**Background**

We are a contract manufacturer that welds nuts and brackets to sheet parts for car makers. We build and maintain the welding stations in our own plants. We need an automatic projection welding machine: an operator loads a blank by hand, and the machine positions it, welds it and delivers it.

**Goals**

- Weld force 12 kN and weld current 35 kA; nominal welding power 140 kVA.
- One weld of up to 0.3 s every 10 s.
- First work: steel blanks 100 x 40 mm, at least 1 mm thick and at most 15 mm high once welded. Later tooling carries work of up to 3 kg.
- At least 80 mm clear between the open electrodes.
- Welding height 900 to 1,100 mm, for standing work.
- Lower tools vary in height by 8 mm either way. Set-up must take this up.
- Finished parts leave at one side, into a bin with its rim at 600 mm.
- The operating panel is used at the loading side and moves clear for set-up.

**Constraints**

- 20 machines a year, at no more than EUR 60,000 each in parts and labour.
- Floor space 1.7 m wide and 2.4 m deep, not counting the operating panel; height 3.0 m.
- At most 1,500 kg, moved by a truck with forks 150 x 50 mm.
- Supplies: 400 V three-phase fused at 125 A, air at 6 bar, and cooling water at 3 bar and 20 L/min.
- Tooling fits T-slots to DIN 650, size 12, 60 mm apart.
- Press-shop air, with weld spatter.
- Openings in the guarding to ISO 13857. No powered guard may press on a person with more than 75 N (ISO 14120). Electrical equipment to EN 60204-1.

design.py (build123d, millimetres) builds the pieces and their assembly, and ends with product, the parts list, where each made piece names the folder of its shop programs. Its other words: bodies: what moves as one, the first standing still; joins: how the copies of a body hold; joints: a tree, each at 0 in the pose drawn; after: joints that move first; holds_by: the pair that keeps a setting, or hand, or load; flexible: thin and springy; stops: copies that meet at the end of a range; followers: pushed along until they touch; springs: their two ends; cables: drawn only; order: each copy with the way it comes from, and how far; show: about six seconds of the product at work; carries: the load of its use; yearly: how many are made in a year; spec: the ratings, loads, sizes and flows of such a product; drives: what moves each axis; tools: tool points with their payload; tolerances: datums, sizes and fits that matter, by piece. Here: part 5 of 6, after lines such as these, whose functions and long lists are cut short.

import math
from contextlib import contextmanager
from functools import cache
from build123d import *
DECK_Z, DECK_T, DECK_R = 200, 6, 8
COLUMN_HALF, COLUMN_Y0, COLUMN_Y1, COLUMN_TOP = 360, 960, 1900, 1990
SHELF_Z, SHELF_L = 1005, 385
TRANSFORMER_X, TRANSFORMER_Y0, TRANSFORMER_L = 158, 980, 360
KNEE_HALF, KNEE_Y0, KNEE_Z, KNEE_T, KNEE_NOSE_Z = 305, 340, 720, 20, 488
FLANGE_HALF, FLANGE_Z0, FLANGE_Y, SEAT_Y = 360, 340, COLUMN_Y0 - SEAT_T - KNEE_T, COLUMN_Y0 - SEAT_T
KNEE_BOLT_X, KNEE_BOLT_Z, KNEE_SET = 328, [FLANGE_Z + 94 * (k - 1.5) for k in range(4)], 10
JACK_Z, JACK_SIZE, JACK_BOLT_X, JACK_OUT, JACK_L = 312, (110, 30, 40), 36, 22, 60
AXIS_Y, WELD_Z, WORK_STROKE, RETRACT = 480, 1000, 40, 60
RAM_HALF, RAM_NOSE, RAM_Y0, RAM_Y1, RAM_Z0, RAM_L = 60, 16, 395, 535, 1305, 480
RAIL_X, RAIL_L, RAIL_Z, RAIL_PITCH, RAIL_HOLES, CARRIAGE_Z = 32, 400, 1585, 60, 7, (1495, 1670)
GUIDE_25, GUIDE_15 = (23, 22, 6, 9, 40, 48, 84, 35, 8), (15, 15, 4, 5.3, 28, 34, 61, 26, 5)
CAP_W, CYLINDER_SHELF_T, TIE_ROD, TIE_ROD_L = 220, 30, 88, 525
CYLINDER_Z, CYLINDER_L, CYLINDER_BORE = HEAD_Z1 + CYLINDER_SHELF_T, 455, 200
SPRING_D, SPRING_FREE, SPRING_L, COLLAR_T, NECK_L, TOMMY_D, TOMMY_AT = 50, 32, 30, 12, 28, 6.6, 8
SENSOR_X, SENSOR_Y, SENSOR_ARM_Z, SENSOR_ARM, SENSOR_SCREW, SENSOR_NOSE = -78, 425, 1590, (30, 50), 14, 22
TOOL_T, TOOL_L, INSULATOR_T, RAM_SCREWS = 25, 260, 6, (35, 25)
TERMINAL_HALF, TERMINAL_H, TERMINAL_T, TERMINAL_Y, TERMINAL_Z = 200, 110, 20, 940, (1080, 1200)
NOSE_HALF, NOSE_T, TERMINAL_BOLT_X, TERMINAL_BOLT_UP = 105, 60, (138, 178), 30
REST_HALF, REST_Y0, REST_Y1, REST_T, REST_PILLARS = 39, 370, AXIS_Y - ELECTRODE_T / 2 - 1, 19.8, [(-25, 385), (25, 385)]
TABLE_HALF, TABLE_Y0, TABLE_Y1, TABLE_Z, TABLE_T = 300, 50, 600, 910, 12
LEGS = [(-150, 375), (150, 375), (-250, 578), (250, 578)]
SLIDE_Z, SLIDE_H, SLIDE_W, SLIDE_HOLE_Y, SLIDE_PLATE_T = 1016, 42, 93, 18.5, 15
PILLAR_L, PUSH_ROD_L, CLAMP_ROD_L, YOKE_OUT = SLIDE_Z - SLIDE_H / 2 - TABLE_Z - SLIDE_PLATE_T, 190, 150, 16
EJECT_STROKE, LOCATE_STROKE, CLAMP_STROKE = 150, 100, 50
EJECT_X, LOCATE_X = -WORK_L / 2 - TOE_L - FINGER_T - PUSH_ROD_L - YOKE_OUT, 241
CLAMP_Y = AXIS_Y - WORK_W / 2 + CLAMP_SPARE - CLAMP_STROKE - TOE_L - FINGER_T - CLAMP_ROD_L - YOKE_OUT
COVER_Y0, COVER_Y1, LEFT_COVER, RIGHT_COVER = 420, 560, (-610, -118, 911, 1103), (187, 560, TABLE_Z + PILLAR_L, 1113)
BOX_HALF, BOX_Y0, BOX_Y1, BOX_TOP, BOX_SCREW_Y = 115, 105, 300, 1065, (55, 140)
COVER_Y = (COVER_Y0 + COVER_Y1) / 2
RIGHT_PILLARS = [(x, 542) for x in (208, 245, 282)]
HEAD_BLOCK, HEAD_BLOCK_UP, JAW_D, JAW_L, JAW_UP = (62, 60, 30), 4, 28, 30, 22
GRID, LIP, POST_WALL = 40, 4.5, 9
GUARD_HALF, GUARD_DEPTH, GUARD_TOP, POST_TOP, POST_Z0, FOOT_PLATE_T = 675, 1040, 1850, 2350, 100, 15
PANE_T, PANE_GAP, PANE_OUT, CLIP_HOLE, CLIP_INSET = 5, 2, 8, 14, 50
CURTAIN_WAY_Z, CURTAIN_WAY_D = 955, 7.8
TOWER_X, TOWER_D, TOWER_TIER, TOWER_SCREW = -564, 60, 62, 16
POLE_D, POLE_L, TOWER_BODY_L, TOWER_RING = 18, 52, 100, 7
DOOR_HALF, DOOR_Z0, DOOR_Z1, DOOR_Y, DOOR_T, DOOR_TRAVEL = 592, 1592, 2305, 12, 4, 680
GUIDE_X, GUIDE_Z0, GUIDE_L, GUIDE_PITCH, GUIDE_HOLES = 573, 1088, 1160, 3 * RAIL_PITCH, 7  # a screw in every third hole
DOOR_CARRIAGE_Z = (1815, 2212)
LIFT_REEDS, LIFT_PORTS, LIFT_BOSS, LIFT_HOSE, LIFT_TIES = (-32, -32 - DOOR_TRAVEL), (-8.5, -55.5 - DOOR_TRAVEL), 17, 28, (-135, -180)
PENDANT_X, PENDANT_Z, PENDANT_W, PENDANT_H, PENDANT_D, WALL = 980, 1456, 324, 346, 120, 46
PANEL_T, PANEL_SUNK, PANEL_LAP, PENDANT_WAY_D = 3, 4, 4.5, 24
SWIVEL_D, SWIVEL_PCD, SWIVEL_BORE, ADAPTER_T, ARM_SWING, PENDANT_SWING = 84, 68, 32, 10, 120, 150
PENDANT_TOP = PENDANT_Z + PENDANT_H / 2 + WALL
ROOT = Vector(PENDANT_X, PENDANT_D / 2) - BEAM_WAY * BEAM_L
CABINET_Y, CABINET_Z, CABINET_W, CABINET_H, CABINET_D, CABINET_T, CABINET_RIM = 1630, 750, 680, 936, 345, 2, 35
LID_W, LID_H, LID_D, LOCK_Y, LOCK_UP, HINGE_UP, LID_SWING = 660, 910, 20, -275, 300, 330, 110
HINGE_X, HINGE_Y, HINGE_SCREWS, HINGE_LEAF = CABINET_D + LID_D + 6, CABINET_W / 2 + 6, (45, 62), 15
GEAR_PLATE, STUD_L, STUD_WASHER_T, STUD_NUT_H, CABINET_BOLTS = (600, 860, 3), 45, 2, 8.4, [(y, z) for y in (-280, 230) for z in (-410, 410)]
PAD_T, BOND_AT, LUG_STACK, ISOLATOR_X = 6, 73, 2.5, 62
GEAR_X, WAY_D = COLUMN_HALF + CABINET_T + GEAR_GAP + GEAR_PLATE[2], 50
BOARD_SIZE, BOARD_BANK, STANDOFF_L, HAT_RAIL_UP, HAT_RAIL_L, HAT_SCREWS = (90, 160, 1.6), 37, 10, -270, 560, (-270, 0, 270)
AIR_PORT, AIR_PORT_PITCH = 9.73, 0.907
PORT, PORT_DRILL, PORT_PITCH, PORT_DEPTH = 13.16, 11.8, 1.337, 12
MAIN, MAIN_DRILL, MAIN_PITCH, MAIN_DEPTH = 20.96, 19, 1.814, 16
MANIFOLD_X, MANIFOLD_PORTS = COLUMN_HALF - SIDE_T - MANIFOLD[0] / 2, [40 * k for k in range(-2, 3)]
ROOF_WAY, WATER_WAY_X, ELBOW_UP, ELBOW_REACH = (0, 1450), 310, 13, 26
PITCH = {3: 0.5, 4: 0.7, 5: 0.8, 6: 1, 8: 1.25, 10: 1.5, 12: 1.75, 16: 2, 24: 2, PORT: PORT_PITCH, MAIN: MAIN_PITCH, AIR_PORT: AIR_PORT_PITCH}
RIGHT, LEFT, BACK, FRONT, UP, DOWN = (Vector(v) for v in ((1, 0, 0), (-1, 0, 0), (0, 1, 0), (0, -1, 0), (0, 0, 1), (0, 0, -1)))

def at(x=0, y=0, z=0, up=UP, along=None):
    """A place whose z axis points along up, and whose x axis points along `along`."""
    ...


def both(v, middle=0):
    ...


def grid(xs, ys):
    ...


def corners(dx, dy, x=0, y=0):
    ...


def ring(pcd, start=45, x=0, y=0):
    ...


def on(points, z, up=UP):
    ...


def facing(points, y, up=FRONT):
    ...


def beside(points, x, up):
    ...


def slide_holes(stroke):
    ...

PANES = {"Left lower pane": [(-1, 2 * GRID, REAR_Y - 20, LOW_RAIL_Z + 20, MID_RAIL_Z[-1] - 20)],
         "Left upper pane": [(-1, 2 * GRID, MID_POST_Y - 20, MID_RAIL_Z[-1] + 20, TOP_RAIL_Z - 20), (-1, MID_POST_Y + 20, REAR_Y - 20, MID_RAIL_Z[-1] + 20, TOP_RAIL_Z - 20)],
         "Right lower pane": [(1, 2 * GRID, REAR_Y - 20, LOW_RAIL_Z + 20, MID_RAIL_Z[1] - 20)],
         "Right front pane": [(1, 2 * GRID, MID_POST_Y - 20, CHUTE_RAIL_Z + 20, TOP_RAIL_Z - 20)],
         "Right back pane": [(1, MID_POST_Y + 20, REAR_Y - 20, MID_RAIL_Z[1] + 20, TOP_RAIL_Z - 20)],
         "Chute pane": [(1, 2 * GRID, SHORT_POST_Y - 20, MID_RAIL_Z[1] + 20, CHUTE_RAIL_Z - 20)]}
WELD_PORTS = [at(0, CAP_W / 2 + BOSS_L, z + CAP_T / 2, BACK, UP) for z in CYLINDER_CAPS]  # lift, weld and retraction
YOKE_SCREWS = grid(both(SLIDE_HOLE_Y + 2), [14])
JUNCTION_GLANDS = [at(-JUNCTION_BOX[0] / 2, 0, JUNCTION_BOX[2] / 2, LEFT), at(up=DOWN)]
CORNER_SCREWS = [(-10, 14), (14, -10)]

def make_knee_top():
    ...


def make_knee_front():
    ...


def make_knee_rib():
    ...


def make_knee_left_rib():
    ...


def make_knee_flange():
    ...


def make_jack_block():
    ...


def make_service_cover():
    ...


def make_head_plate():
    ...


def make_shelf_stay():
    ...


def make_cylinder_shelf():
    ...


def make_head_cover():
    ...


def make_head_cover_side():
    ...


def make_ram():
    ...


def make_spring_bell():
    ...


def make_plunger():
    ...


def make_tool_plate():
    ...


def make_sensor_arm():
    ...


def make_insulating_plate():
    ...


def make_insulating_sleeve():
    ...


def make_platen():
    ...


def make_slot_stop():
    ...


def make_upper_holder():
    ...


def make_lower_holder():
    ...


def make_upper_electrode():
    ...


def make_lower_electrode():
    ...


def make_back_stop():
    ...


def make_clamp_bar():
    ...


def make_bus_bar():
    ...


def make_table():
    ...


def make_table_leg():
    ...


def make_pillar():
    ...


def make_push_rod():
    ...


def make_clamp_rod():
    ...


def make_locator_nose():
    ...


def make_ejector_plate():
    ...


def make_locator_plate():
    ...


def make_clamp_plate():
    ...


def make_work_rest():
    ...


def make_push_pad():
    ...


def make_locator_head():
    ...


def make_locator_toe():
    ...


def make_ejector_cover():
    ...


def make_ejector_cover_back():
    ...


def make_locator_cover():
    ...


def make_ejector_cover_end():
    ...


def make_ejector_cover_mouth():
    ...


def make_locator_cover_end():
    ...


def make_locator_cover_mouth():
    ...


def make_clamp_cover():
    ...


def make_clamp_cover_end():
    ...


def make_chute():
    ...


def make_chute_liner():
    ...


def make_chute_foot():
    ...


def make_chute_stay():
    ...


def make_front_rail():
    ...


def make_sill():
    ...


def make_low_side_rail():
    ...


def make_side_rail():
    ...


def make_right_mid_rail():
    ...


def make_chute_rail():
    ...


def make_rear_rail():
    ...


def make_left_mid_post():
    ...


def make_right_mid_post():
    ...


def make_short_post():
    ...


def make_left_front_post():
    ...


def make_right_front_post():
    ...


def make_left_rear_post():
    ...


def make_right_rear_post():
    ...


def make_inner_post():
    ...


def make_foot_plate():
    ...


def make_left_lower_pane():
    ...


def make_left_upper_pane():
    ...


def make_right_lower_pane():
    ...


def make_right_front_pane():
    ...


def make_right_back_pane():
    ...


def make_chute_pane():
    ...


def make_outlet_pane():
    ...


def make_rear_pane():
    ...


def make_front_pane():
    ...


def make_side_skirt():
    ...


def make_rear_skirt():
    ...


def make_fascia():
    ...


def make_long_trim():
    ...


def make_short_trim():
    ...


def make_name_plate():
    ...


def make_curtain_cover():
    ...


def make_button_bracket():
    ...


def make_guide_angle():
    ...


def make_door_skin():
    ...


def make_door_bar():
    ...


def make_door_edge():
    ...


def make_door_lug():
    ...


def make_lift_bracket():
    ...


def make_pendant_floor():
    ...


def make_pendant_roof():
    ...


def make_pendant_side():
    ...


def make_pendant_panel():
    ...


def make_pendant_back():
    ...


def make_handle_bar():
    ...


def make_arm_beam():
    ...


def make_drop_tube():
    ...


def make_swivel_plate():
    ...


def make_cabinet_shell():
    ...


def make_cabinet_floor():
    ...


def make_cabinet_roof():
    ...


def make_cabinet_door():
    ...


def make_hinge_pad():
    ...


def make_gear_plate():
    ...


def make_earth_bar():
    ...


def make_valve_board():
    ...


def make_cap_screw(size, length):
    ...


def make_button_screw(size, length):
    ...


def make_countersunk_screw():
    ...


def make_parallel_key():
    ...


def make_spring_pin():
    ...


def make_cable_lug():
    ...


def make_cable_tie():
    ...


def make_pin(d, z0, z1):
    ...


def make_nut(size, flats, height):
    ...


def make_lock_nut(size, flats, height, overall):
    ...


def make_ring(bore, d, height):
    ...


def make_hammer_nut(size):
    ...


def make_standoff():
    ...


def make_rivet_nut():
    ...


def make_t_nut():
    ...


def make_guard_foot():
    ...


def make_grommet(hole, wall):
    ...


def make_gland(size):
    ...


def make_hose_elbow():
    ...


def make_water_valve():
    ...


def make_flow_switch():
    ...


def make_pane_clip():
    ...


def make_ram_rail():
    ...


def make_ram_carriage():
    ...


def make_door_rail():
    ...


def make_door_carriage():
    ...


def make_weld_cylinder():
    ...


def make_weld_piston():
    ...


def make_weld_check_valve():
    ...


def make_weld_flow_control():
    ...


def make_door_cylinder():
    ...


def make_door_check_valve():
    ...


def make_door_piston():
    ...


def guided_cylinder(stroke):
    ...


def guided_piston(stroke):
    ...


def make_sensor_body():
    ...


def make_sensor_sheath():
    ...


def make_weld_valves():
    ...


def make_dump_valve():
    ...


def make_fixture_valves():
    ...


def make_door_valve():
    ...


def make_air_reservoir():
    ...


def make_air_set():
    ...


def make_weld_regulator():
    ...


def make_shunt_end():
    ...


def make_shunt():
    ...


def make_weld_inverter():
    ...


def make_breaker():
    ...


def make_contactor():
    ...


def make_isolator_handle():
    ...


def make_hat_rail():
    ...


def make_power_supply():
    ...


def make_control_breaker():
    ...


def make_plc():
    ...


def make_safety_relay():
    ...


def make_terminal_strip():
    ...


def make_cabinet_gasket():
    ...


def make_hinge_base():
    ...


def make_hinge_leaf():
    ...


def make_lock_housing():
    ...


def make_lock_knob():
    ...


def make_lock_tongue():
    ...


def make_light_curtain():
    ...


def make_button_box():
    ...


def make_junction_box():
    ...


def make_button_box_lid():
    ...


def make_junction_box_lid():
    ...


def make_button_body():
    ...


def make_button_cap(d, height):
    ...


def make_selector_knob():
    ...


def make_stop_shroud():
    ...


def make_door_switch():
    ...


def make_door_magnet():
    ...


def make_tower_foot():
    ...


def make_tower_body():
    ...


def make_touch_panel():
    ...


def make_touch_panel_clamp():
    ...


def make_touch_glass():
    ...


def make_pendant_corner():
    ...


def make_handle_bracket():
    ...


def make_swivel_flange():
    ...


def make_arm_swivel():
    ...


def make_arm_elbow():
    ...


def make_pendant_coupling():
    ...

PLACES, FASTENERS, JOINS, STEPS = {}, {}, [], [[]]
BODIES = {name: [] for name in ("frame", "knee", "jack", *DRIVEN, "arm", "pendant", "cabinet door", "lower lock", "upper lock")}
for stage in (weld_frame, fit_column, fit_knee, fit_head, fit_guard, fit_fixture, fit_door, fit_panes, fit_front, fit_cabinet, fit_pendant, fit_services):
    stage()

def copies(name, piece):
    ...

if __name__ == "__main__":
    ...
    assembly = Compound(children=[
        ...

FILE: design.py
        *copies("Flow switch", make_flow_switch()),  # Flow switch
        *copies("Hose elbow", make_hose_elbow()),  # Hose elbow
        *copies("Cap screw M6x18", make_cap_screw(6, 18)),  # Cap screw M6x18
        *copies("Water valve", make_water_valve()),  # Water valve
        *copies("Jack block", make_jack_block()),  # Jack block
        *copies("Cap screw M12x55", make_cap_screw(12, 55)),  # Cap screw M12x55
        *copies("Jack screw", make_cap_screw(12, JACK_L)),  # Jack screw
        *copies("Knee key", make_parallel_key()),  # Knee key
        *copies("Knee flange", make_knee_flange()),  # Knee flange
        *copies("Knee top", make_knee_top()),  # Knee top
        *copies("Knee rib", make_knee_rib()),  # Knee rib
        *copies("Knee left rib", make_knee_left_rib()),  # Knee left rib
        *copies("Knee front", make_knee_front()),  # Knee front
        *copies("Insulating plate", make_insulating_plate()),  # Insulating plate
        *copies("Platen", make_platen()),  # Platen
        *copies("Insulating sleeve", make_insulating_sleeve()),  # Insulating sleeve
        *copies("Cap screw M10x55", make_cap_screw(10, 55)),  # Cap screw M10x55
        *copies("Washer M16", make_ring(17, 30, 3)),  # Washer M16
        *copies("Cap screw M16x50", make_cap_screw(16, 50)),  # Cap screw M16x50
        *copies("T-nut", make_t_nut()),  # T-nut
        *copies("Bus bar", make_bus_bar()),  # Bus bar
        *copies("Cap screw M10x30", make_cap_screw(10, 30)),  # Cap screw M10x30
        *copies("Clamp bar", make_clamp_bar()),  # Clamp bar
        *copies("Lower holder", make_lower_holder()),  # Lower holder
        *copies("Lower electrode", make_lower_electrode()),  # Lower electrode
        *copies("Cap screw M8x50", make_cap_screw(8, 50)),  # Cap screw M8x50
        *copies("Back stop", make_back_stop()),  # Back stop
        *copies("Cap screw M5x50", make_cap_screw(5, 50)),  # Cap screw M5x50
        *copies("Ram", make_ram()),  # Ram
        *copies("Ram rail", make_ram_rail()),  # Ram rail
        *copies("Cap screw M6x25 with thread lock", make_cap_screw(6, 25)),  # Cap screw M6x25 with thread lock
        *copies("Ram carriage", make_ram_carriage()),  # Ram carriage
        *copies("Head plate", make_head_plate()),  # Head plate
        *copies("Shelf stay", make_shelf_stay()),  # Shelf stay
        *copies("Cap screw M10x40 with thread lock", make_cap_screw(10, 40)),  # Cap screw M10x40 with thread lock
        *copies("Tool plate", make_tool_plate()),  # Tool plate
        *copies("Cap screw M10x55 with thread lock", make_cap_screw(10, 55)),  # Cap screw M10x55 with thread lock
        *copies("Upper holder", make_upper_holder()),  # Upper holder
        *copies("Upper electrode", make_upper_electrode()),  # Upper electrode
        *copies("Slot stop", make_slot_stop()),  # Slot stop
        *copies("Button screw M5x12 with thread lock", make_button_screw(5, 12)),  # Button screw M5x12 with thread lock
        *copies("Sensor body", make_sensor_body()),  # Sensor body
        *copies("Sensor sheath", make_sensor_sheath()),  # Sensor sheath
        *copies("Sensor nut", make_nut(12, 30, 10)),  # Sensor nut
        *copies("Sensor arm", make_sensor_arm()),  # Sensor arm
        *copies("Set screw", make_pin(6, -12, 0)),  # Set screw
        *copies("Cap screw M6x35 with thread lock", make_cap_screw(6, 35)),  # Cap screw M6x35 with thread lock
        *copies("Cylinder shelf", make_cylinder_shelf()),  # Cylinder shelf
        *copies("Follow-up spring", make_ring(17, SPRING_D, SPRING_FREE)),  # Follow-up spring
        *copies("Plunger", make_plunger()),  # Plunger
        *copies("Spring bell", make_spring_bell()),  # Spring bell
        *copies("Cap screw M8x25 with thread lock", make_cap_screw(8, 25)),  # Cap screw M8x25 with thread lock
        *copies("Weld cylinder", make_weld_cylinder()),  # Weld cylinder
        *copies("Weld piston", make_weld_piston()),  # Weld piston
        *copies("Weld check valve", make_weld_check_valve()),  # Weld check valve
        *copies("Weld flow control", make_weld_flow_control()),  # Weld flow control
        *copies("Tie rod", make_pin(16, -TIE_ROD_L, 0)),  # Tie rod
        *copies("Shunt", make_shunt()),  # Shunt
        *copies("Shunt end", make_shunt_end()),  # Shunt end
        *copies("Dowel", make_pin(10, 0, 40)),  # Dowel
        *copies("Cap screw M16x45", make_cap_screw(16, 45)),  # Cap screw M16x45
        *copies("Head cover", make_head_cover()),  # Head cover
        *copies("Head cover side", make_head_cover_side()),  # Head cover side
        *copies("Button screw M6x12 with thread lock", make_button_screw(6, 12)),  # Button screw M6x12 with thread lock
        *copies("Left front post", make_left_front_post()),  # Left front post
        *copies("Low side rail", make_low_side_rail()),  # Low side rail
        *copies("Button screw M8x20 with thread lock", make_button_screw(8, 20)),  # Button screw M8x20 with thread lock
        *copies("Side rail", make_side_rail()),  # Side rail
        *copies("Left mid post", make_left_mid_post()),  # Left mid post
        *copies("Left rear post", make_left_rear_post()),  # Left rear post
        *copies("Rear rail", make_rear_rail()),  # Rear rail
        *copies("Inner post", make_inner_post()),  # Inner post
        *copies("Front rail", make_front_rail()),  # Front rail
        *copies("Sill", make_sill()),  # Sill
        *copies("Right front post", make_right_front_post()),  # Right front post
        *copies("Right mid rail", make_right_mid_rail()),  # Right mid rail
        *copies("Right mid post", make_right_mid_post()),  # Right mid post
        *copies("Chute rail", make_chute_rail()),  # Chute rail
        *copies("Outlet pane", make_outlet_pane()),  # Outlet pane
        *copies("Short post", make_short_post()),  # Short post
        *copies("Right rear post", make_right_rear_post()),  # Right rear post
        *copies("Foot plate", make_foot_plate()),  # Foot plate
        *copies("Guard foot", make_guard_foot()),  # Guard foot
        *copies("Thin nut M16", make_nut(16, 24, 8)),  # Thin nut M16
        *copies("Cap screw M8x50 with thread lock", make_cap_screw(8, 50)),  # Cap screw M8x50 with thread lock
        *copies("Hammer nut M6", make_hammer_nut(6)),  # Hammer nut M6
        *copies("Fixture valves", make_fixture_valves()),  # Fixture valves
        *copies("Cap screw M6x16", make_cap_screw(6, 16)),  # Cap screw M6x16
        *copies("Table leg", make_table_leg()),  # Table leg
        *copies("Table", make_table()),  # Table
        *copies("Cap screw M8x25", make_cap_screw(8, 25)),  # Cap screw M8x25
        *copies("Chute foot", make_chute_foot()),  # Chute foot
        *copies("Button screw M6x16 with thread lock", make_button_screw(6, 16)),  # Button screw M6x16 with thread lock
        *copies("Chute stay", make_chute_stay()),  # Chute stay
        *copies("Button screw M6x16", make_button_screw(6, 16)),  # Button screw M6x16
        *copies("Chute", make_chute()),  # Chute
        *copies("Chute liner", make_chute_liner()),  # Chute liner
        *copies("Liner screw", make_countersunk_screw()),  # Liner screw
        *copies("Button screw M4x6 with thread lock", make_button_screw(4, 6)),  # Button screw M4x6 with thread lock
        *copies("Ejector plate", make_ejector_plate()),  # Ejector plate
        *copies("Clamp plate", make_clamp_plate()),  # Clamp plate
        *copies("Pillar", make_pillar()),  # Pillar
        *copies("Work rest", make_work_rest()),  # Work rest
        *copies("Locator plate", make_locator_plate()),  # Locator plate
        *copies("Ejector cylinder", guided_cylinder(EJECT_STROKE)),  # Ejector cylinder
        *copies("Ejector piston", guided_piston(EJECT_STROKE)),  # Ejector piston
        *copies("Push rod", make_push_rod()),  # Push rod
        *copies("Push pad", make_push_pad()),  # Push pad
        *copies("Pad pin", make_spring_pin()),  # Pad pin
        *copies("Cap screw M6x55 with thread lock", make_cap_screw(6, 55)),  # Cap screw M6x55 with thread lock
        *copies("Clamp cylinder", guided_cylinder(CLAMP_STROKE)),  # Clamp cylinder
        *copies("Clamp piston", guided_piston(CLAMP_STROKE)),  # Clamp piston
        *copies("Clamp rod", make_clamp_rod()),  # Clamp rod
        *copies("Locator cylinder", guided_cylinder(LOCATE_STROKE)),  # Locator cylinder
        *copies("Locator piston", guided_piston(LOCATE_STROKE)),  # Locator piston
        *copies("Locator head", make_locator_head()),  # Locator head
        *copies("Locator nose", make_locator_nose()),  # Locator nose
        *copies("Locator toe", make_locator_toe()),  # Locator toe
        *copies("Cap screw M5x20 with thread lock", make_cap_screw(5, 20)),  # Cap screw M5x20 with thread lock
        *copies("Ejector cover", make_ejector_cover()),  # Ejector cover
        *copies("Ejector cover back", make_ejector_cover_back()),  # Ejector cover back
        *copies("Ejector cover end", make_ejector_cover_end()),  # Ejector cover end
        *copies("Ejector cover mouth", make_ejector_cover_mouth()),  # Ejector cover mouth
        *copies("Button screw M4x8 with thread lock", make_button_screw(4, 8)),  # Button screw M4x8 with thread lock
        *copies("Locator cover", make_locator_cover()),  # Locator cover
        *copies("Locator cover mouth", make_locator_cover_mouth()),  # Locator cover mouth
        *copies("Locator cover end", make_locator_cover_end()),  # Locator cover end
        *copies("Clamp cover", make_clamp_cover()),  # Clamp cover
        *copies("Clamp cover end", make_clamp_cover_end()),  # Clamp cover end
        *copies("Guide angle", make_guide_angle()),  # Guide angle
        *copies("Door rail", make_door_rail()),  # Door rail
        *copies("Cap screw M4x16", make_cap_screw(4, 16)),  # Cap screw M4x16
        *copies("Door carriage", make_door_carriage()),  # Door carriage
        *copies("Lift bracket", make_lift_bracket()),  # Lift bracket
        *copies("Door cylinder", make_door_cylinder()),  # Door cylinder
        *copies("Door piston", make_door_piston()),  # Door piston
        *copies("Door check valve", make_door_check_valve()),  # Door check valve
        *copies("Cable tie", make_cable_tie()),  # Cable tie
        *copies("Cylinder nut", make_nut(22, 30, 8)),  # Cylinder nut
        *copies("Rod nut", make_nut(10, 16, 5)),  # Rod nut
        *copies("Door skin", make_door_skin()),  # Door skin
        *copies("Door bar", make_door_bar()),  # Door bar
        *copies("Door edge", make_door_edge()),  # Door edge
        *copies("Button screw M4x16 with thread lock", make_button_screw(4, 16)),  # Button screw M4x16 with thread lock
        *copies("Button screw M4x10 with thread lock", make_button_screw(4, 10)),  # Button screw M4x10 with thread lock
        *copies("Button screw M4x12 with thread lock", make_button_screw(4, 12)),  # Button screw M4x12 with thread lock
        *copies("Door magnet", make_door_magnet()),  # Door magnet
        *copies("Cap screw M4x30 with thread lock", make_cap_screw(4, 30)),  # Cap screw M4x30 with thread lock
        *copies("Door lug", make_door_lug()),  # Door lug
        *copies("Cap screw M6x18 with thread lock", make_cap_screw(6, 18)),  # Cap screw M6x18 with thread lock
        *copies("Door switch", make_door_switch()),  # Door switch
        *copies("Pane clip", make_pane_clip()),  # Pane clip
        *copies("Left lower pane", make_left_lower_pane()),  # Left lower pane
        *copies("Button screw M5x16", make_button_screw(5, 16)),  # Button screw M5x16
        *copies("Left upper pane", make_left_upper_pane()),  # Left upper pane
        *copies("Right lower pane", make_right_lower_pane()),  # Right lower pane
        *copies("Right front pane", make_right_front_pane()),  # Right front pane
        *copies("Right back pane", make_right_back_pane()),  # Right back pane
        *copies("Chute pane", make_chute_pane()),  # Chute pane
        *copies("Rear pane", make_rear_pane()),  # Rear pane
        *copies("Hammer nut M4", make_hammer_nut(4)),  # Hammer nut M4
        *copies("Fascia", make_fascia()),  # Fascia
        *copies("Long trim", make_long_trim()),  # Long trim
        *copies("Short trim", make_short_trim()),  # Short trim
        *copies("Name plate", make_name_plate()),  # Name plate
        *copies("Button screw M3x6 with thread lock", make_button_screw(3, 6)),  # Button screw M3x6 with thread lock
        *copies("Nut M3", make_nut(3, 5.5, 2.4)),  # Nut M3
        *copies("Cable bush", make_ring(6.1, CURTAIN_WAY_D + 0.6, 2 * GRID)),  # Cable bush
        *copies("Light curtain", make_light_curtain()),  # Light curtain
        *copies("Button screw M6x12", make_button_screw(6, 12)),  # Button screw M6x12
        *copies("Curtain cover", make_curtain_cover()),  # Curtain cover
        *copies("Button bracket", make_button_bracket()),  # Button bracket
        *copies("Button box", make_button_box()),  # Button box
        *copies("Button screw M4x8", make_button_screw(4, 8)),  # Button screw M4x8
        *copies("Gland M12", make_gland(12)),  # Gland M12
        *copies("Button box lid", make_button_box_lid()),  # Button box lid
        *copies("Start button body", make_button_body()),  # Start button body
        *copies("Ring nut", make_nut(22, 27, 5)),  # Ring nut
        *copies("Start button head", make_button_cap(40, 28)),  # Start button head
        *copies("Stop shroud", make_stop_shroud()),  # Stop shroud
        *copies("Emergency stop body", make_button_body()),  # Emergency stop body
        *copies("Emergency stop head", make_button_cap(44, 30)),  # Emergency stop head
        *copies("Junction box", make_junction_box()),  # Junction box
        *copies("Gland M20", make_gland(20)),  # Gland M20
        *copies("Junction box lid", make_junction_box_lid()),  # Junction box lid
        *copies("Door valve", make_door_valve()),  # Door valve
        *copies("Cap screw M6x45", make_cap_screw(6, 45)),  # Cap screw M6x45
        *copies("Tower foot", make_tower_foot()),  # Tower foot
        *copies("Tower body", make_tower_body()),  # Tower body
        *copies("Tower ring", make_pin(TOWER_D, 0, TOWER_RING)),  # Tower ring
        *copies("Green lens", make_pin(TOWER_D, 0, TOWER_TIER - TOWER_RING)),  # Green lens
        *copies("Amber lens", make_pin(TOWER_D, 0, TOWER_TIER - TOWER_RING)),  # Amber lens
        *copies("Red lens", make_pin(TOWER_D, 0, TOWER_TIER - TOWER_RING)),  # Red lens
        *copies("Side skirt", make_side_skirt()),  # Side skirt
        *copies("Rear skirt", make_rear_skirt()),  # Rear skirt
        *copies("Front pane", make_front_pane()),  # Front pane
        *copies("Cabinet stud", make_pin(10, -STUD_L, 0)),  # Cabinet stud
        *copies("Cabinet shell", make_cabinet_shell()),  # Cabinet shell
        *copies("Hinge pad", make_hinge_pad()),  # Hinge pad
        *copies("Earth lug", make_ring(5.3, 11, LUG_STACK)),  # Earth lug
        *copies("Bonding screw", make_cap_screw(5, 8)),  # Bonding screw
        *copies("Wall grommet", make_grommet(WAY_D, CABINET_T)),  # Wall grommet
        *copies("Cabinet roof", make_cabinet_roof()),  # Cabinet roof
        *copies("Cabinet floor", make_cabinet_floor()),  # Cabinet floor
        *copies("Nut M10", make_nut(10, 16, STUD_NUT_H)),  # Nut M10
        *copies("Gear plate", make_gear_plate()),  # Gear plate
        *copies("Plate grommet", make_grommet(WAY_D, GEAR_PLATE[2])),  # Plate grommet
        *copies("Rivet nut", make_rivet_nut()),  # Rivet nut
        *copies("Weld inverter", make_weld_inverter()),  # Weld inverter
        *copies("Breaker", make_breaker()),  # Breaker
        *copies("Contactor", make_contactor()),  # Contactor
        *copies("Earth bar", make_earth_bar()),  # Earth bar
        *copies("Cap screw M6x25", make_cap_screw(6, 25)),  # Cap screw M6x25
        *copies("Lock nut M6", make_lock_nut(6, 10, 5.2, 7)),  # Lock nut M6
        *copies("Cable lug", make_cable_lug()),  # Cable lug
        *copies("Spring washer M8", make_ring(8.1, 14.8, 2)),  # Spring washer M8
        *copies("Standoff", make_standoff()),  # Standoff
        *copies("Valve board", make_valve_board()),  # Valve board
        *copies("Button screw M3x6", make_button_screw(3, 6)),  # Button screw M3x6

        *copies("Hat section", make_hat_rail()),  # Hat section
        *copies("Power supply", make_power_supply()),  # Power supply
        *copies("PLC", make_plc()),  # PLC
        *copies("Control breaker", make_control_breaker()),  # Control breaker
        *copies("Safety relay", make_safety_relay()),  # Safety relay
        *copies("Terminal strip", make_terminal_strip()),  # Terminal strip
        *copies("Lock nut M10", make_lock_nut(10, 16, STUD_NUT_H, 11.4)),  # Lock nut M10
        *copies("Isolator handle", make_isolator_handle()),  # Isolator handle
        *copies("Gland M50", make_gland(50)),  # Gland M50
        *copies("Gland nut M50", make_nut(50, 60, 6)),  # Gland nut M50
        *copies("Gland nut M20", make_nut(20, 26, 6)),  # Gland nut M20
        *copies("Cabinet door", make_cabinet_door()),  # Cabinet door
        *copies("Cabinet gasket", make_cabinet_gasket()),  # Cabinet gasket
        *copies("Lock housing", make_lock_housing()),  # Lock housing
        *copies("Lock knob", make_lock_knob()),  # Lock knob
        *copies("Lock tongue", make_lock_tongue()),  # Lock tongue
        *copies("Hinge base", make_hinge_base()),  # Hinge base
        *copies("Hinge leaf", make_hinge_leaf()),  # Hinge leaf
        *copies("Button screw M5x12", make_button_screw(5, 12)),  # Button screw M5x12
        *copies("Swivel plate", make_swivel_plate()),  # Swivel plate
        *copies("Cap screw M10x25 with thread lock", make_cap_screw(10, 25)),  # Cap screw M10x25 with thread lock
        *copies("Swivel flange", make_swivel_flange()),  # Swivel flange
        *copies("Arm swivel", make_arm_swivel()),  # Arm swivel
        *copies("Button screw M6x20 with thread lock", make_button_screw(6, 20)),  # Button screw M6x20 with thread lock
        *copies("Arm beam", make_arm_beam()),  # Arm beam
        *copies("Arm elbow", make_arm_elbow()),  # Arm elbow
        *copies("Button screw M5x16 with thread lock", make_button_screw(5, 16)),  # Button screw M5x16 with thread lock
        *copies("Drop tube", make_drop_tube()),  # Drop tube
        *copies("Pendant floor", make_pendant_floor()),  # Pendant floor
        *copies("Pendant corner", make_pendant_corner()),  # Pendant corner
        *copies("Pendant side", make_pendant_side()),  # Pendant side
        *copies("Pendant panel", make_pendant_panel()),  # Pendant panel
        *copies("Pendant roof", make_pendant_roof()),  # Pendant roof
        *copies("Pendant bush", make_ring(18, PENDANT_WAY_D + 0.8, WALL)),  # Pendant bush
        *copies("Coupling flange", make_swivel_flange()),  # Coupling flange
        *copies("Pendant coupling", make_pendant_coupling()),  # Pendant coupling
        *copies("Touch panel", make_touch_panel()),  # Touch panel
        *copies("Touch glass", make_touch_glass()),  # Touch glass
        *copies("Touch panel clamp", make_touch_panel_clamp()),  # Touch panel clamp
        *copies("Green button body", make_button_body()),  # Green button body
        *copies("Green button head", make_button_cap(25, 4)),  # Green button head
        *copies("Amber button body", make_button_body()),  # Amber button body
        *copies("Amber button head", make_button_cap(25, 4)),  # Amber button head
        *copies("Selector body", make_button_body()),  # Selector body
        *copies("Selector head", make_selector_knob()),  # Selector head
        *copies("White button body", make_button_body()),  # White button body
        *copies("White button head", make_button_cap(25, 4)),  # White button head
        *copies("Pendant back", make_pendant_back()),  # Pendant back
        *copies("Button screw M4x16", make_button_screw(4, 16)),  # Button screw M4x16
        *copies("Handle bar", make_handle_bar()),  # Handle bar
        *copies("Handle bracket", make_handle_bracket()),  # Handle bracket
        *copies("Cap screw M6x30", make_cap_screw(6, 30)),  # Cap screw M6x30
        *copies("Air reservoir", make_air_reservoir()),  # Air reservoir
        *copies("Cap screw M8x20 with thread lock", make_cap_screw(8, 20)),  # Cap screw M8x20 with thread lock
        *copies("Nut M8", make_nut(8, 13, 6.8)),  # Nut M8
        *copies("Weld valves", make_weld_valves()),  # Weld valves
        *copies("Dump valve", make_dump_valve()),  # Dump valve
        *copies("Air set", make_air_set()),  # Air set
        *copies("Weld regulator", make_weld_regulator()),  # Weld regulator
        *copies("Service cover", make_service_cover()),  # Service cover
        *copies("Button screw M5x8 with thread lock", make_button_screw(5, 8)),  # Button screw M5x8 with thread lock
    ])


def made(material, finish, *names, **more):
    return {name: {"folder": name.lower().replace(" ", "_"), "material": material, "finish": finish, **more} for name in names}


def unit(what, material, finish, grams, *threads):
    return {"bought": what, "material": material, "finish": finish, "grams": grams, **({"threads": sum(threads, [])} if threads else {})}


def thread(size, depth, places, male=False, pitch=None):
    return [{"male": male, "d": size, "pitch": pitch or PITCH[size], "from": list(p.position), "to": list((p * Pos(0, 0, -depth)).position)} for p in places]


def slide_unit(name, stroke, grams):
    what = f"guided air cylinder 25 x {stroke}, 295 N at 6 bar, with two reed switches"
    return {name + " cylinder": unit(what, "aluminium", "aluminium", grams),
            name + " piston": unit(what, "steel", "chrome", 280 + 4 * stroke, thread(10, 15, [at(YOKE_OUT, up=RIGHT)]), thread(6, 10, beside(YOKE_SCREWS, YOKE_OUT, RIGHT)))}


def cooling(*elbows):
    inlet, outlet = (list((elbow * Pos(ELBOW_REACH - 2, 0, ELBOW_UP)).position) for elbow in elbows)
    return {"of": "water", "bar": 3, "in": inlet, "out": outlet, "bore": 6}


def button_unit(name, what, colour):
    return {name + " body": unit(what, "zinc", "chrome", 45, thread(22, 18, [at()], True, 1.5)), name + " head": unit(what, "PC", colour + " plastic", 8)}


def guide_unit(name, what, guide, rail_grams, carriage_grams):
    pitch = guide[7] / 2
    return {name + " rail": unit(what, "bearing steel", "ground steel", rail_grams),
            name + " carriage": unit(what, "bearing steel", "ground steel", carriage_grams, thread(guide[2], guide[8], on(corners(pitch, pitch), guide[4])))}


STEEL, SHEET, STAINLESS, PROFILE, LAMINATE = "mild steel S235", "steel DC01", "stainless steel 304", "aluminium 6063-T6", "phenolic laminate"
WHITE, GREY, BLACK, CAST, BEIGE, ANODISED = "#ebeaec paint", "#d3d4cd paint", "blackened steel", "#c9cbcc paint", "#ddd8c4 plastic", "anodised aluminium"
WELD_CYLINDER = "double-stroke weld air cylinder 200 x 125, 18.8 kN at 6 bar, magnetic piston"
DOOR_CYLINDER = "round air cylinder 25 x 680, 295 N at 6 bar, cushioned, with two reed switches"
SHUNT = "laminated shunt strap, 48 copper foils of 0.2 x 180, with press-welded ends"
SENSOR = "LVDT displacement encoder, 150 mm, with stainless sheath"
TOWER = "LED signal tower 24 V 5 W, three tiers, with buzzer"
SCREEN_UNIT = "touch panel 10.1 inch, 24 V 12 W"
ARM_JOINT = "support arm top joint 45 x 60, with friction brake and stop"
COUPLING = "support arm housing coupling 45 x 60, with friction brake and stop"
HINGE, LOCK = "cabinet corner hinge with stop", "quarter-turn cabinet lock with keyed wing knob and detent"
ORIGIN, WELD_FORCE = [at()], 12000
TOOL_ELBOWS = PLACES["Hose elbow"][2 * len(MANIFOLD_PORTS):]  # two on each holder and electrode

product = {
    "name": "Automatic projection welding machine",
    "yearly": 20,
    "pieces": {
        **made(STEEL, WHITE, "Deck", "Base web", "Base end", "Sole", "Gusset", "Column front", "Column left side", "Column right side", "Column back", "Column roof",
               "Transformer shelf", "Arm face", "Arm cheek", "Arm web", "Knee front", "Knee rib", "Knee left rib", "Knee seat", "Knee flange", "Jack block"),
        **made(STEEL, WHITE, "Knee top", threads=thread(12, KNEE_T, on([(x, y - AXIS_Y) for x, y in LEGS], KNEE_T))),
        **made(SHEET, WHITE, "Service cover"),
        **made(STEEL, BLACK, "Head plate", "Shelf stay"),
        **made(STEEL, BLACK, "Cylinder shelf", threads=thread(16, CYLINDER_SHELF_T, on(corners(TIE_ROD, TIE_ROD), CYLINDER_SHELF_T))),
        **made(SHEET, "#f4b000 paint", "Head cover", "Head cover side"),
        **made("aluminium 7075-T6", ANODISED, "Ram"),
        **made("steel C45", BLACK, "Spring bell", "Plunger"),
        **made("steel C45", "nickel", "Tool plate", threads=thread(12, TOOL_T, [at(SENSOR_X, SENSOR_Y - AXIS_Y, TOOL_T)])),
        **made("steel C45", "nickel", "Locator head", threads=thread(8, 14, [at(0, JAW_UP, HEAD_BLOCK[2])])),
        **made(LAMINATE, "#3d8c6b plastic", "Throat plate"),
        **made(LAMINATE, "#dcb765 plastic", "Insulating plate", "Insulating sleeve", "Sensor arm", "Back stop", "Push pad", "Work rest"),
        **made(LAMINATE, "#2a2624 plastic", "Locator toe"),
        **made("brass C360", "brass", "Platen", "Water manifold", "Earth bar"),
        **made("copper", "copper", "Upper holder", "Lower holder", "Terminal bar", "Bus bar"),
        **made("copper CuCr1Zr", "copper", "Upper electrode", "Lower electrode"),
        **made("copper", "copper", "Locator nose", threads=thread(8, 12, ORIGIN, True)),
        **made(STAINLESS, "stainless steel", "Table leg", threads=thread(12, 18, ORIGIN, True)),
        **made(STAINLESS, "stainless steel", "Pillar", threads=thread(8, 14, ORIGIN, True)),
        **made(STAINLESS, "stainless steel", "Push rod", "Clamp rod", threads=thread(10, 14, ORIGIN, True)),
        **made("aluminium 6061-T6", ANODISED, "Table", threads=thread(8, TABLE_T, on([(x, y - AXIS_Y) for x, y in RIGHT_PILLARS + REST_PILLARS], TABLE_T))),
        **made("aluminium 6061-T6", ANODISED, "Ejector plate",
               threads=thread(8, SLIDE_PLATE_T, on([(EJECT_X + u - LEFT_COVER[0], AXIS_Y + v - COVER_Y) for u, v in slide_holes(EJECT_STROKE)], SLIDE_PLATE_T))),
        **made("aluminium 6061-T6", ANODISED, "Clamp plate", threads=thread(8, SLIDE_PLATE_T, on([(v, CLAMP_Y + u - BOX_Y0) for u, v in slide_holes(CLAMP_STROKE)], SLIDE_PLATE_T))),
        **made("aluminium 6061-T6", ANODISED, "Locator plate", "Foot plate", "Door bar", "Handle bar"),
        **made(STAINLESS, "brushed stainless steel", "Clamp bar", "Ejector cover", "Ejector cover back", "Ejector cover end", "Ejector cover mouth", "Locator cover", "Locator cover end",
               "Locator cover mouth", "Clamp cover", "Clamp cover end", "Chute", "Chute foot", "Chute stay", "Curtain cover", "Slot stop"),
        **made("PTFE", "#a9a6a0 plastic", "Chute liner"),
        **made(PROFILE, ANODISED, "Left front post", "Right front post", "Left rear post", "Right rear post", "Inner post", "Left mid post", "Right mid post", "Short post",
               "Front rail", "Sill", "Low side rail", "Side rail", "Right mid rail", "Chute rail", "Rear rail", "Guide angle",
               "Pendant floor", "Pendant roof", "Pendant side", "Arm beam", "Drop tube"),
        **made("PC", "clear", *PANES, "Outlet pane", "Rear pane", "Front pane"),
        **made(SHEET, GREY, "Fascia", "Cabinet shell", "Cabinet roof", "Cabinet floor", "Cabinet door"),
        **made(STEEL, GREY, "Hinge pad"),
        **made("rubber EPDM", "black rubber", "Long trim", "Short trim"),
        **made("aluminium 5052-H32", ANODISED, "Door skin", "Pendant back", "Side skirt", "Rear skirt"),
        **made("aluminium 5052-H32", "#f4f2f6 paint", "Name plate", "Pendant panel"),
        **made("acetal (POM)", "#e9e3a6 plastic", "Door edge"),
        **made(STEEL, "zinc steel", "Door lug", "Lift bracket", "Button bracket", "Swivel plate"),
        **made("galvanised steel DX51D", "zinc steel", "Gear plate"),
        **made("FR4", "green plastic", "Valve board"),
        **FASTENERS,
        "Washer M6": unit("large washer 6.4 x 18 x 1.6", "steel", "zinc steel", 2.8),
        "Washer M8": {"bought": "ISO7089 M8"},
        "Washer M10": {"bought": "ISO7089 M10"},
        "Washer M16": {"bought": "ISO7089 M16", "finish": "brass"},
        "Nut M3": {"bought": "ISO4032 M3"},
        "Nut M8": {"bought": "ISO4032 M8"},
        "Nut M10": {"bought": "ISO4032 M10"},
        "Lock nut M6": {"bought": "ISO7040 M6"},
        "Lock nut M10": {"bought": "ISO7040 M10"},
        "Nut M16": {"bought": "ISO4032 M16"},
        "Thin nut M16": {"bought": "ISO4035 M16"},
        "Rod nut": {"bought": "ISO4035 M10x1.25"},
        "Tie rod": {"bought": f"ROD M16x{TIE_ROD_L}"},
        "Dowel": {"bought": "ISO2338 10x40"},
        "Set screw": {"bought": "ISO4026 M6x12"},
        "Cabinet stud": {"bought": f"ROD M10x{STUD_L}"},
        "Liner screw": {"bought": "ISO10642 M4x10"},
        "Knee key": unit("parallel key DIN6885 A 12 x 8 x 50, steel C45", "steel C45", "bright steel", 36),
        "Pad pin": {**unit("slotted spring pin ISO 8752 2.5 x 16, heavy duty, 4.38 kN", "spring steel", "oiled spring steel", 0.4), "flexible": True},
        "Spring washer M8": unit("spring lock washer M8, DIN 127 B, 8.1 x 14.8 x 2", "zinc steel", "zinc steel", 1.6),
        "Cable lug": unit("bare ring terminal 16 mm2, M8", "copper, tinned", "tin", 4.5),
        "Cable tie": unit("cable tie 4.8 x 200", "PA6", "black plastic", 1),
        "Bonding screw": {"bought": "ISO4762 M5x8"},
        "Earth lug": unit("ring lug M5 with toothed washer", "copper", "tin", 2),
        "Jack screw": {"bought": f"ISO4762 M12x{JACK_L}"},
        **{f"Hammer nut M{d}": unit(f"hammer nut for profile 40, slot 8, M{d}, steel", "mild steel", "zinc steel", 4.6, thread(d, 7.2, [at(z=2.2)])) for d in (4, 6)},
        "T-nut": unit("T-slot nut DIN 508 M10 x 12", "steel", BLACK, 22, thread(10, 14, [at(z=7)])),
        "Sensor nut": unit("brass lock nut M12, 30 across flats", "brass", "brass", 55, thread(12, 10, [at(z=10)])),
        "Cylinder nut": unit("cylinder nose nut M22 x 1.5", "steel", "zinc steel", 25, thread(22, 8, [at(z=8)], pitch=1.5)),
        "Ring nut": unit("panel ring nut M22 x 1.5", "zinc", "zinc steel", 6, thread(22, 5, [at(z=5)], pitch=1.5)),
        "Standoff": unit("hexagon standoff M3 x 10, male and female", "brass", "brass", 2, thread(3, 6, ORIGIN, True), thread(3, 7, [at(z=STANDOFF_L)])),
        "Machine mount": unit("levelling machine mount M16, base 120, 1500 kg", "cast iron", "#d9822b paint", 1900, thread(16, 145, [at(z=DECK_Z)], True)),
        "Guard foot": unit("levelling foot M16 x 100, steel base 68, 800 kg", "steel", "chrome", 420, thread(16, 95, [at(z=POST_Z0 + 25)], True)),
        "Plate grommet": unit("rubber grommet for a 50 hole in 3 plate", "rubber", "black rubber", 6),
        "Wall grommet": unit("rubber grommet for a 50 hole in 2 sheet", "rubber", "black rubber", 6),
        "Pendant bush": unit("rubber cable bush 18 x 46", "rubber", "black rubber", 11),
        "Column grommet": unit("rubber grommet for a 40 hole in 5 plate", "rubber", "black rubber", 5),
        "Throat grommet": unit("rubber grommet for a 50 hole in 16 plate", "rubber", "black rubber", 12),
        "Cable bush": unit("rubber cable bush 6 x 80", "rubber", "black rubber", 2),
        "Rivet nut": unit("blind rivet nut M6, small head", "steel", "zinc steel", 4, thread(6, 14, ORIGIN)),
        "Hose grommet": unit("rubber grommet for a 25 hole in 8 plate", "rubber", "black rubber", 4),
        **{f"Gland M{d}": unit(f"cable gland M{d} x 1.5", "PA6", "black plastic", d, thread(d, 10, ORIGIN, True, 1.5)) for d in (12, 20, 50)},
        **{f"Gland nut M{d}": unit(f"gland lock nut M{d} x 1.5", "PA6", "black plastic", d / 8, thread(d, 6, [at(z=6)], pitch=1.5)) for d in (20, 50)},
        "Hose elbow": unit("push-in swivel elbow G1/4, 10 mm hose, 10 bar", "brass", "nickel", 30, thread(PORT, 8, ORIGIN, True)),
        "Port plug": unit("screw plug G1/2 with seal", "brass", "brass", 60, thread(MAIN, 12, ORIGIN, True)),
        "Water valve": unit("water solenoid valve 2/2, G1/2, 24 V 6 W", "brass", "brass", 600, thread(MAIN, 12, ORIGIN, True)),
        "Flow switch": unit("water flow switch G1/2, 24 V", "brass", "brass", 350, thread(MAIN, 12, ORIGIN, True)),
        "Pane clip": unit("quarter-turn panel clip with hammer foot for slot 8, M5", "PA6", "grey plastic", 11, thread(5, 17, [at(PANE_OUT, 0, CLIP_HOLE, RIGHT)])),
        **guide_unit("Ram", "profile rail 25 with two preloaded carriages, 400 long, 26.5 kN", GUIDE_25, 1280, 510),
        **guide_unit("Door", "profile rail 15 with two carriages, 1160 long, 11.4 kN", GUIDE_15, 1680, 180),
        "Weld cylinder": unit(WELD_CYLINDER, "aluminium", "#45484c paint", 19800, thread(MAIN, MAIN_DEPTH, WELD_PORTS[:2])),
        "Weld piston": unit(WELD_CYLINDER, "steel", "chrome", 6300, thread(24, 34, [at(z=RAM_Z0 + RAM_L + SPRING_L + COLLAR_T + NECK_L - CYLINDER_Z, up=DOWN)])),
        "Weld check valve": unit("pilot-operated check valve G1/2 with meter-out flow control, 12 mm hose, 10 bar", "brass", "nickel", 210, thread(MAIN, 12, ORIGIN, True)),
        "Weld flow control": unit("one-way flow control G1/2, meter-out, 12 mm hose, 10 bar", "brass", "nickel", 100, thread(MAIN, 12, ORIGIN, True)),
        "Follow-up spring": unit("urethane die spring 50 x 32, 90 Shore A", "polyurethane rubber", "red rubber", 70),
        "Door cylinder": unit(DOOR_CYLINDER, "stainless steel 304 and aluminium", "aluminium", 520, thread(22, 22, [at(z=22)], True, 1.5),
                              thread(AIR_PORT, 9, [at(0, LIFT_BOSS, LIFT_PORTS[1], BACK)])),
        "Door piston": unit(DOOR_CYLINDER, "stainless steel", "chrome", 500, thread(10, 22, [at(z=DOOR_TRAVEL + 50)], True, 1.25)),
        **slide_unit("Ejector", EJECT_STROKE, 1300),
        **slide_unit("Locator", LOCATE_STROKE, 1000),
        **slide_unit("Clamp", CLAMP_STROKE, 680),
        "Sensor body": unit(SENSOR, "stainless steel", "stainless steel", 340),
        "Sensor sheath": unit(SENSOR, "stainless steel", "#2c332c paint", 260, thread(12, 25, [at(z=10)], True)),
        "Weld valves": unit("valve block, two solenoid valves 5/2 G1/2, 24 V 4 W", "aluminium", "aluminium", 1900),
        "Dump valve": unit("safety exhaust valve 3/2 G1/2, two monitored channels, soft start, 24 V 4 W", "aluminium", "aluminium", 2000),
        "Weld regulator": unit("air pressure regulator G1/2, 0.5 to 8 bar, with gauge", "aluminium", "grey paint", 700),
        "Fixture valves": unit("valve block, three solenoid valves 5/3 G1/8, exhausted middle, 24 V 3 W; second pressure zone with two locked regulators, "
                               "that of the door's lift a precision type that relieves 100 NL/min at 0.1 bar", "aluminium", "aluminium", 1400),
        "Door valve": unit("pneumatic solenoid valve 2 x 3/2, normally closed, 24 V 3 W", "aluminium", "#2b2b2e paint", 260),
        "Door check valve": unit("pilot-operated check valve G1/8 with flow control, 6 mm hose, 10 bar", "brass", "nickel", 40, thread(AIR_PORT, 7, ORIGIN, True)),
        "Air reservoir": unit("air reservoir 12 L, 11 bar, with safety valve and drain", "steel", WHITE, 8500),
        "Air set": unit("air service unit G1/2: shut-off, filter, regulator, gauge, pressure switch", "aluminium", "grey paint", 1400),
        "Transformer": unit("water-cooled MFDC welding transformer with rectifier, 70 kVA, 500 V to 9 V, thermostat and current coil", "copper and steel", "#3b5a78 paint", 32000,
                            *(thread(10, 24, facing(grid([x - TRANSFORMER_X for x in TERMINAL_BOLT_X], both(TERMINAL_BOLT_UP, z - SHELF_Z)), TERMINAL_Y - TRANSFORMER_Y0)) for z in TERMINAL_Z)),
        "Shunt": {**unit(SHUNT, "copper foil", "copper", 6000), "flexible": True},
        "Shunt end": unit(SHUNT, "copper", "copper", 820),
        "Weld inverter": unit("MFDC weld controller and inverter, 400 V, 800 A, 1 kHz, water-cooled, with 24 V control supply and safe enable", "steel", "#50555a paint", 26000),
        "Breaker": unit("moulded-case circuit breaker and isolator, 3 poles, 400 V 125 A", "PA6-GF30 V0", "grey plastic", 1900),
        "Isolator handle": unit("side-mounted rotary handle with shaft, padlockable", "PA6", "#cc1530 plastic", 160, thread(22, 12, ORIGIN, True, 1.5)),
        "Control breaker": unit("DIN-rail circuit breaker, 2 poles, 400 V 4 A", "PA6 V0", "white plastic", 250),
        "Contactor": unit("contactor, 3 poles, 400 V 150 A, coil 24 V", "PA6-GF30 V0", "grey plastic", 2400),
        "Hat section": unit("DIN top-hat mounting rail 35 x 7.5, 560 long", "steel", "zinc steel", 190),
        "Power supply": unit("DIN-rail power supply 400 V to 24 V 10 A, with fuse", "PC V0", "grey plastic", 1000),
        "PLC": unit("DIN-rail PLC 24 V, 24 inputs, 16 outputs, 2 analogue inputs", "PC V0", "dark grey plastic", 600),
        "Safety relay": unit("DIN-rail safety controller 24 V: stop, two-hand, curtain, door", "PC V0", "yellow plastic", 350),
        "Terminal strip": unit("DIN-rail terminal strip, 30 three-tier blocks, 90 ways", "PA6", "grey plastic", 600),
        "Cabinet gasket": unit("foam door gasket 14 x 26", "foam", "black rubber", 110),
        "Hinge base": unit(HINGE, "zinc", "black paint", 90),
        "Hinge leaf": unit(HINGE, "zinc", "black paint", 80),
        "Lock housing": unit(LOCK, "zinc", "black paint", 45, thread(22, 20, ORIGIN, True, 1.5)),
        "Lock knob": unit(LOCK, "zinc", "black plastic", 40),
        "Lock tongue": unit(LOCK, "steel", "zinc steel", 30),
        "Light curtain": unit("slim safety light curtain, type 4, 14 mm resolution, 13 x 30, 680 high, 24 V 4 W", "aluminium", "#30302c paint", 370),
        "Button box": unit("push-button enclosure 76 x 72 x 74, one hole", "ABS", BEIGE, 65, thread(12, 3, [at(z=3)], pitch=1.5)),
        "Button box lid": unit("push-button enclosure 76 x 72 x 74, one hole", "ABS", BEIGE, 30),
        "Junction box": unit("junction box 104 x 70 x 78 with terminals", "ABS", "#ece2dc plastic", 140, thread(20, 3, JUNCTION_GLANDS, pitch=1.5)),
        "Junction box lid": unit("junction box 104 x 70 x 78 with terminals", "ABS", "#ece2dc plastic", 40),
        **button_unit("Start button", "industrial push button 22 mm, 40 mm mushroom, 1 NO + 1 NC", "#12a068"),
        **button_unit("Emergency stop", "emergency stop button 22 mm, 44 mm head, twist release, 2 NC", "#cc1530"),
        **button_unit("Green button", "industrial push button 22 mm, green, 1 NO", "#10b060"),
        **button_unit("Amber button", "industrial push button 22 mm, amber, 1 NO", "#ff9408"),
        **button_unit("White button", "industrial push button 22 mm, white, 1 NO", "#dcd0d4"),
        **button_unit("Selector", "selector switch 22 mm, two positions, 1 NO", "black"),
        "Stop shroud": unit("emergency stop guard shroud 62, with two ears", "PA6", "#f7d000 plastic", 25),
        "Door switch": unit("coded magnetic safety switch 24 V, two channels", "PBT", "black plastic", 70),
        "Door magnet": unit("coded magnet 50 x 26 x 18", "PBT", "black plastic", 35),
        "Tower foot": unit(TOWER, "aluminium", "aluminium", 40, thread(POLE_D, 14, [at(z=POLE_L + 12)], True, 1)),
        "Tower body": unit(TOWER, "ABS", "white plastic", 130, thread(POLE_D, 14, [at(up=DOWN)], pitch=1)),
        "Tower ring": unit(TOWER, "ABS", "white plastic", 8),
        **{name + " lens": unit(TOWER, "PC", colour + " plastic", 50) for name, colour in (("Green", "#0a8c46"), ("Amber", "#f07808"), ("Red", "#d80f28"))},
        "Touch panel": unit(SCREEN_UNIT, "PC-ABS", "#3a3a3e plastic", 850),
        "Touch panel clamp": unit("panel mounting clip with jack screw", "PC-ABS", "black plastic", 6),
        "Touch glass": unit(SCREEN_UNIT, "glass", "#8496a8 paint", 150),
        "Pendant corner": unit("corner block of the control box system, 46 x 120", "PA6-GF30", "#4e535a plastic", 190, thread(4, 12, on(CORNER_SCREWS, 3 - PENDANT_D, DOWN))),
        "Handle bracket": unit("handle end bracket for an 18 bar", "aluminium", CAST, 120),
        "Swivel flange": unit(ARM_JOINT, "steel", CAST, 520, thread(6, 11, on(ring(SWIVEL_PCD), 0, DOWN))),
        "Arm swivel": unit(ARM_JOINT, "aluminium", CAST, 1100),
        "Arm elbow": unit("support arm elbow 45 x 60", "aluminium", CAST, 950),
        "Coupling flange": unit(COUPLING, "steel", CAST, 520, thread(6, 11, on(ring(SWIVEL_PCD), 0, DOWN))),
        "Pendant coupling": unit(COUPLING, "aluminium", CAST, 420),
    },
    "bodies": BODIES,
    "joins": JOINS,
    "joints": [
        {"name": "head", "type": "slide", "on": "frame", "moves": "ram", "at": [0, AXIS_Y, RAIL_Z], "axis": [0, 0, -1], "range": [-RETRACT, WORK_STROKE]},
        {"name": "door", "type": "slide", "on": "frame", "moves": "door", "at": [GUIDE_X, GRID, DOOR_CARRIAGE_Z[0]], "axis": [0, 0, -1], "range": [0, DOOR_TRAVEL]},
        # For set-up only: the knee's bolts, the lower clamp bar and the chute's stay are slackened, and the jack screw is turned.
        # Two keys guide the knee, the ends of the slots stop it, and its eight M16 bolts, at 45 kN each, hold it by 54 kN of friction
        {"name": "knee", "type": "slide", "on": "frame", "moves": "knee", "at": [0, SEAT_Y, KNEE_BOLT_Z[1]], "axis": [0, 0, 1], "range": list(both(KNEE_SET)),
         "holds_by": ["Knee seat-1", "Knee flange-1"]},
        {"name": "jack", "type": "screw", "on": "frame", "moves": "jack", "at": [0, COLUMN_Y0 - JACK_OUT, JACK_Z], "axis": [0, 0, 1], "pitch": PITCH[12],
         "range": list(both(int(360 * KNEE_SET / PITCH[12])))},  # as far as the knee follows it; the screw itself can be run right out
        {"name": "clamp", "type": "slide", "on": "knee", "moves": "clamp", "at": [0, CLAMP_Y, SLIDE_Z], "axis": [0, 1, 0], "range": [0, CLAMP_STROKE]},
        {"name": "locator", "type": "slide", "on": "knee", "moves": "locator", "at": [LOCATE_X, AXIS_Y, SLIDE_Z], "axis": [1, 0, 0], "range": [0, LOCATE_STROKE]},
        # The ejector runs between the electrodes: the PLC frees it only when head, clamp and locator are sensed back
        {"name": "ejector", "type": "slide", "on": "knee", "moves": "ejector", "at": [EJECT_X, AXIS_Y, SLIDE_Z], "axis": [1, 0, 0], "range": [0, EJECT_STROKE],
         "after": {"locator": LOCATE_STROKE}},
        {"name": "arm", "type": "hinge", "on": "frame", "moves": "arm", "at": [ROOT.X, ROOT.Y, GUARD_TOP + 25], "axis": [0, 0, 1], "range": [0, ARM_SWING],
         "holds_by": ["Swivel flange-1", "Arm swivel-1"]},
        {"name": "pendant", "type": "hinge", "on": "arm", "moves": "pendant", "at": [PENDANT_X, PENDANT_D / 2, PENDANT_TOP + 15], "axis": [0, 0, 1], "range": list(both(PENDANT_SWING)),
         "holds_by": ["Pendant coupling-1", "Coupling flange-1"]},
        {"name": "cabinet door", "type": "hinge", "on": "frame", "moves": "cabinet door", "at": [COLUMN_HALF + HINGE_X, CABINET_Y + HINGE_Y, CABINET_Z], "axis": [0, 0, 1],
         "range": [0, LID_SWING], "after": {"lower lock": 90, "upper lock": 90}},
        *({"name": name, "type": "hinge", "on": "cabinet door", "moves": name, "at": [COLUMN_HALF + CABINET_D + LID_D, CABINET_Y + LOCK_Y, z], "axis": [1, 0, 0],
           "holds_by": [f"Lock housing-{k}", f"Lock knob-{k}"]} for k, name, z in zip((1, 2), ("lower lock", "upper lock"), both(LOCK_UP, CABINET_Z))),
    ],
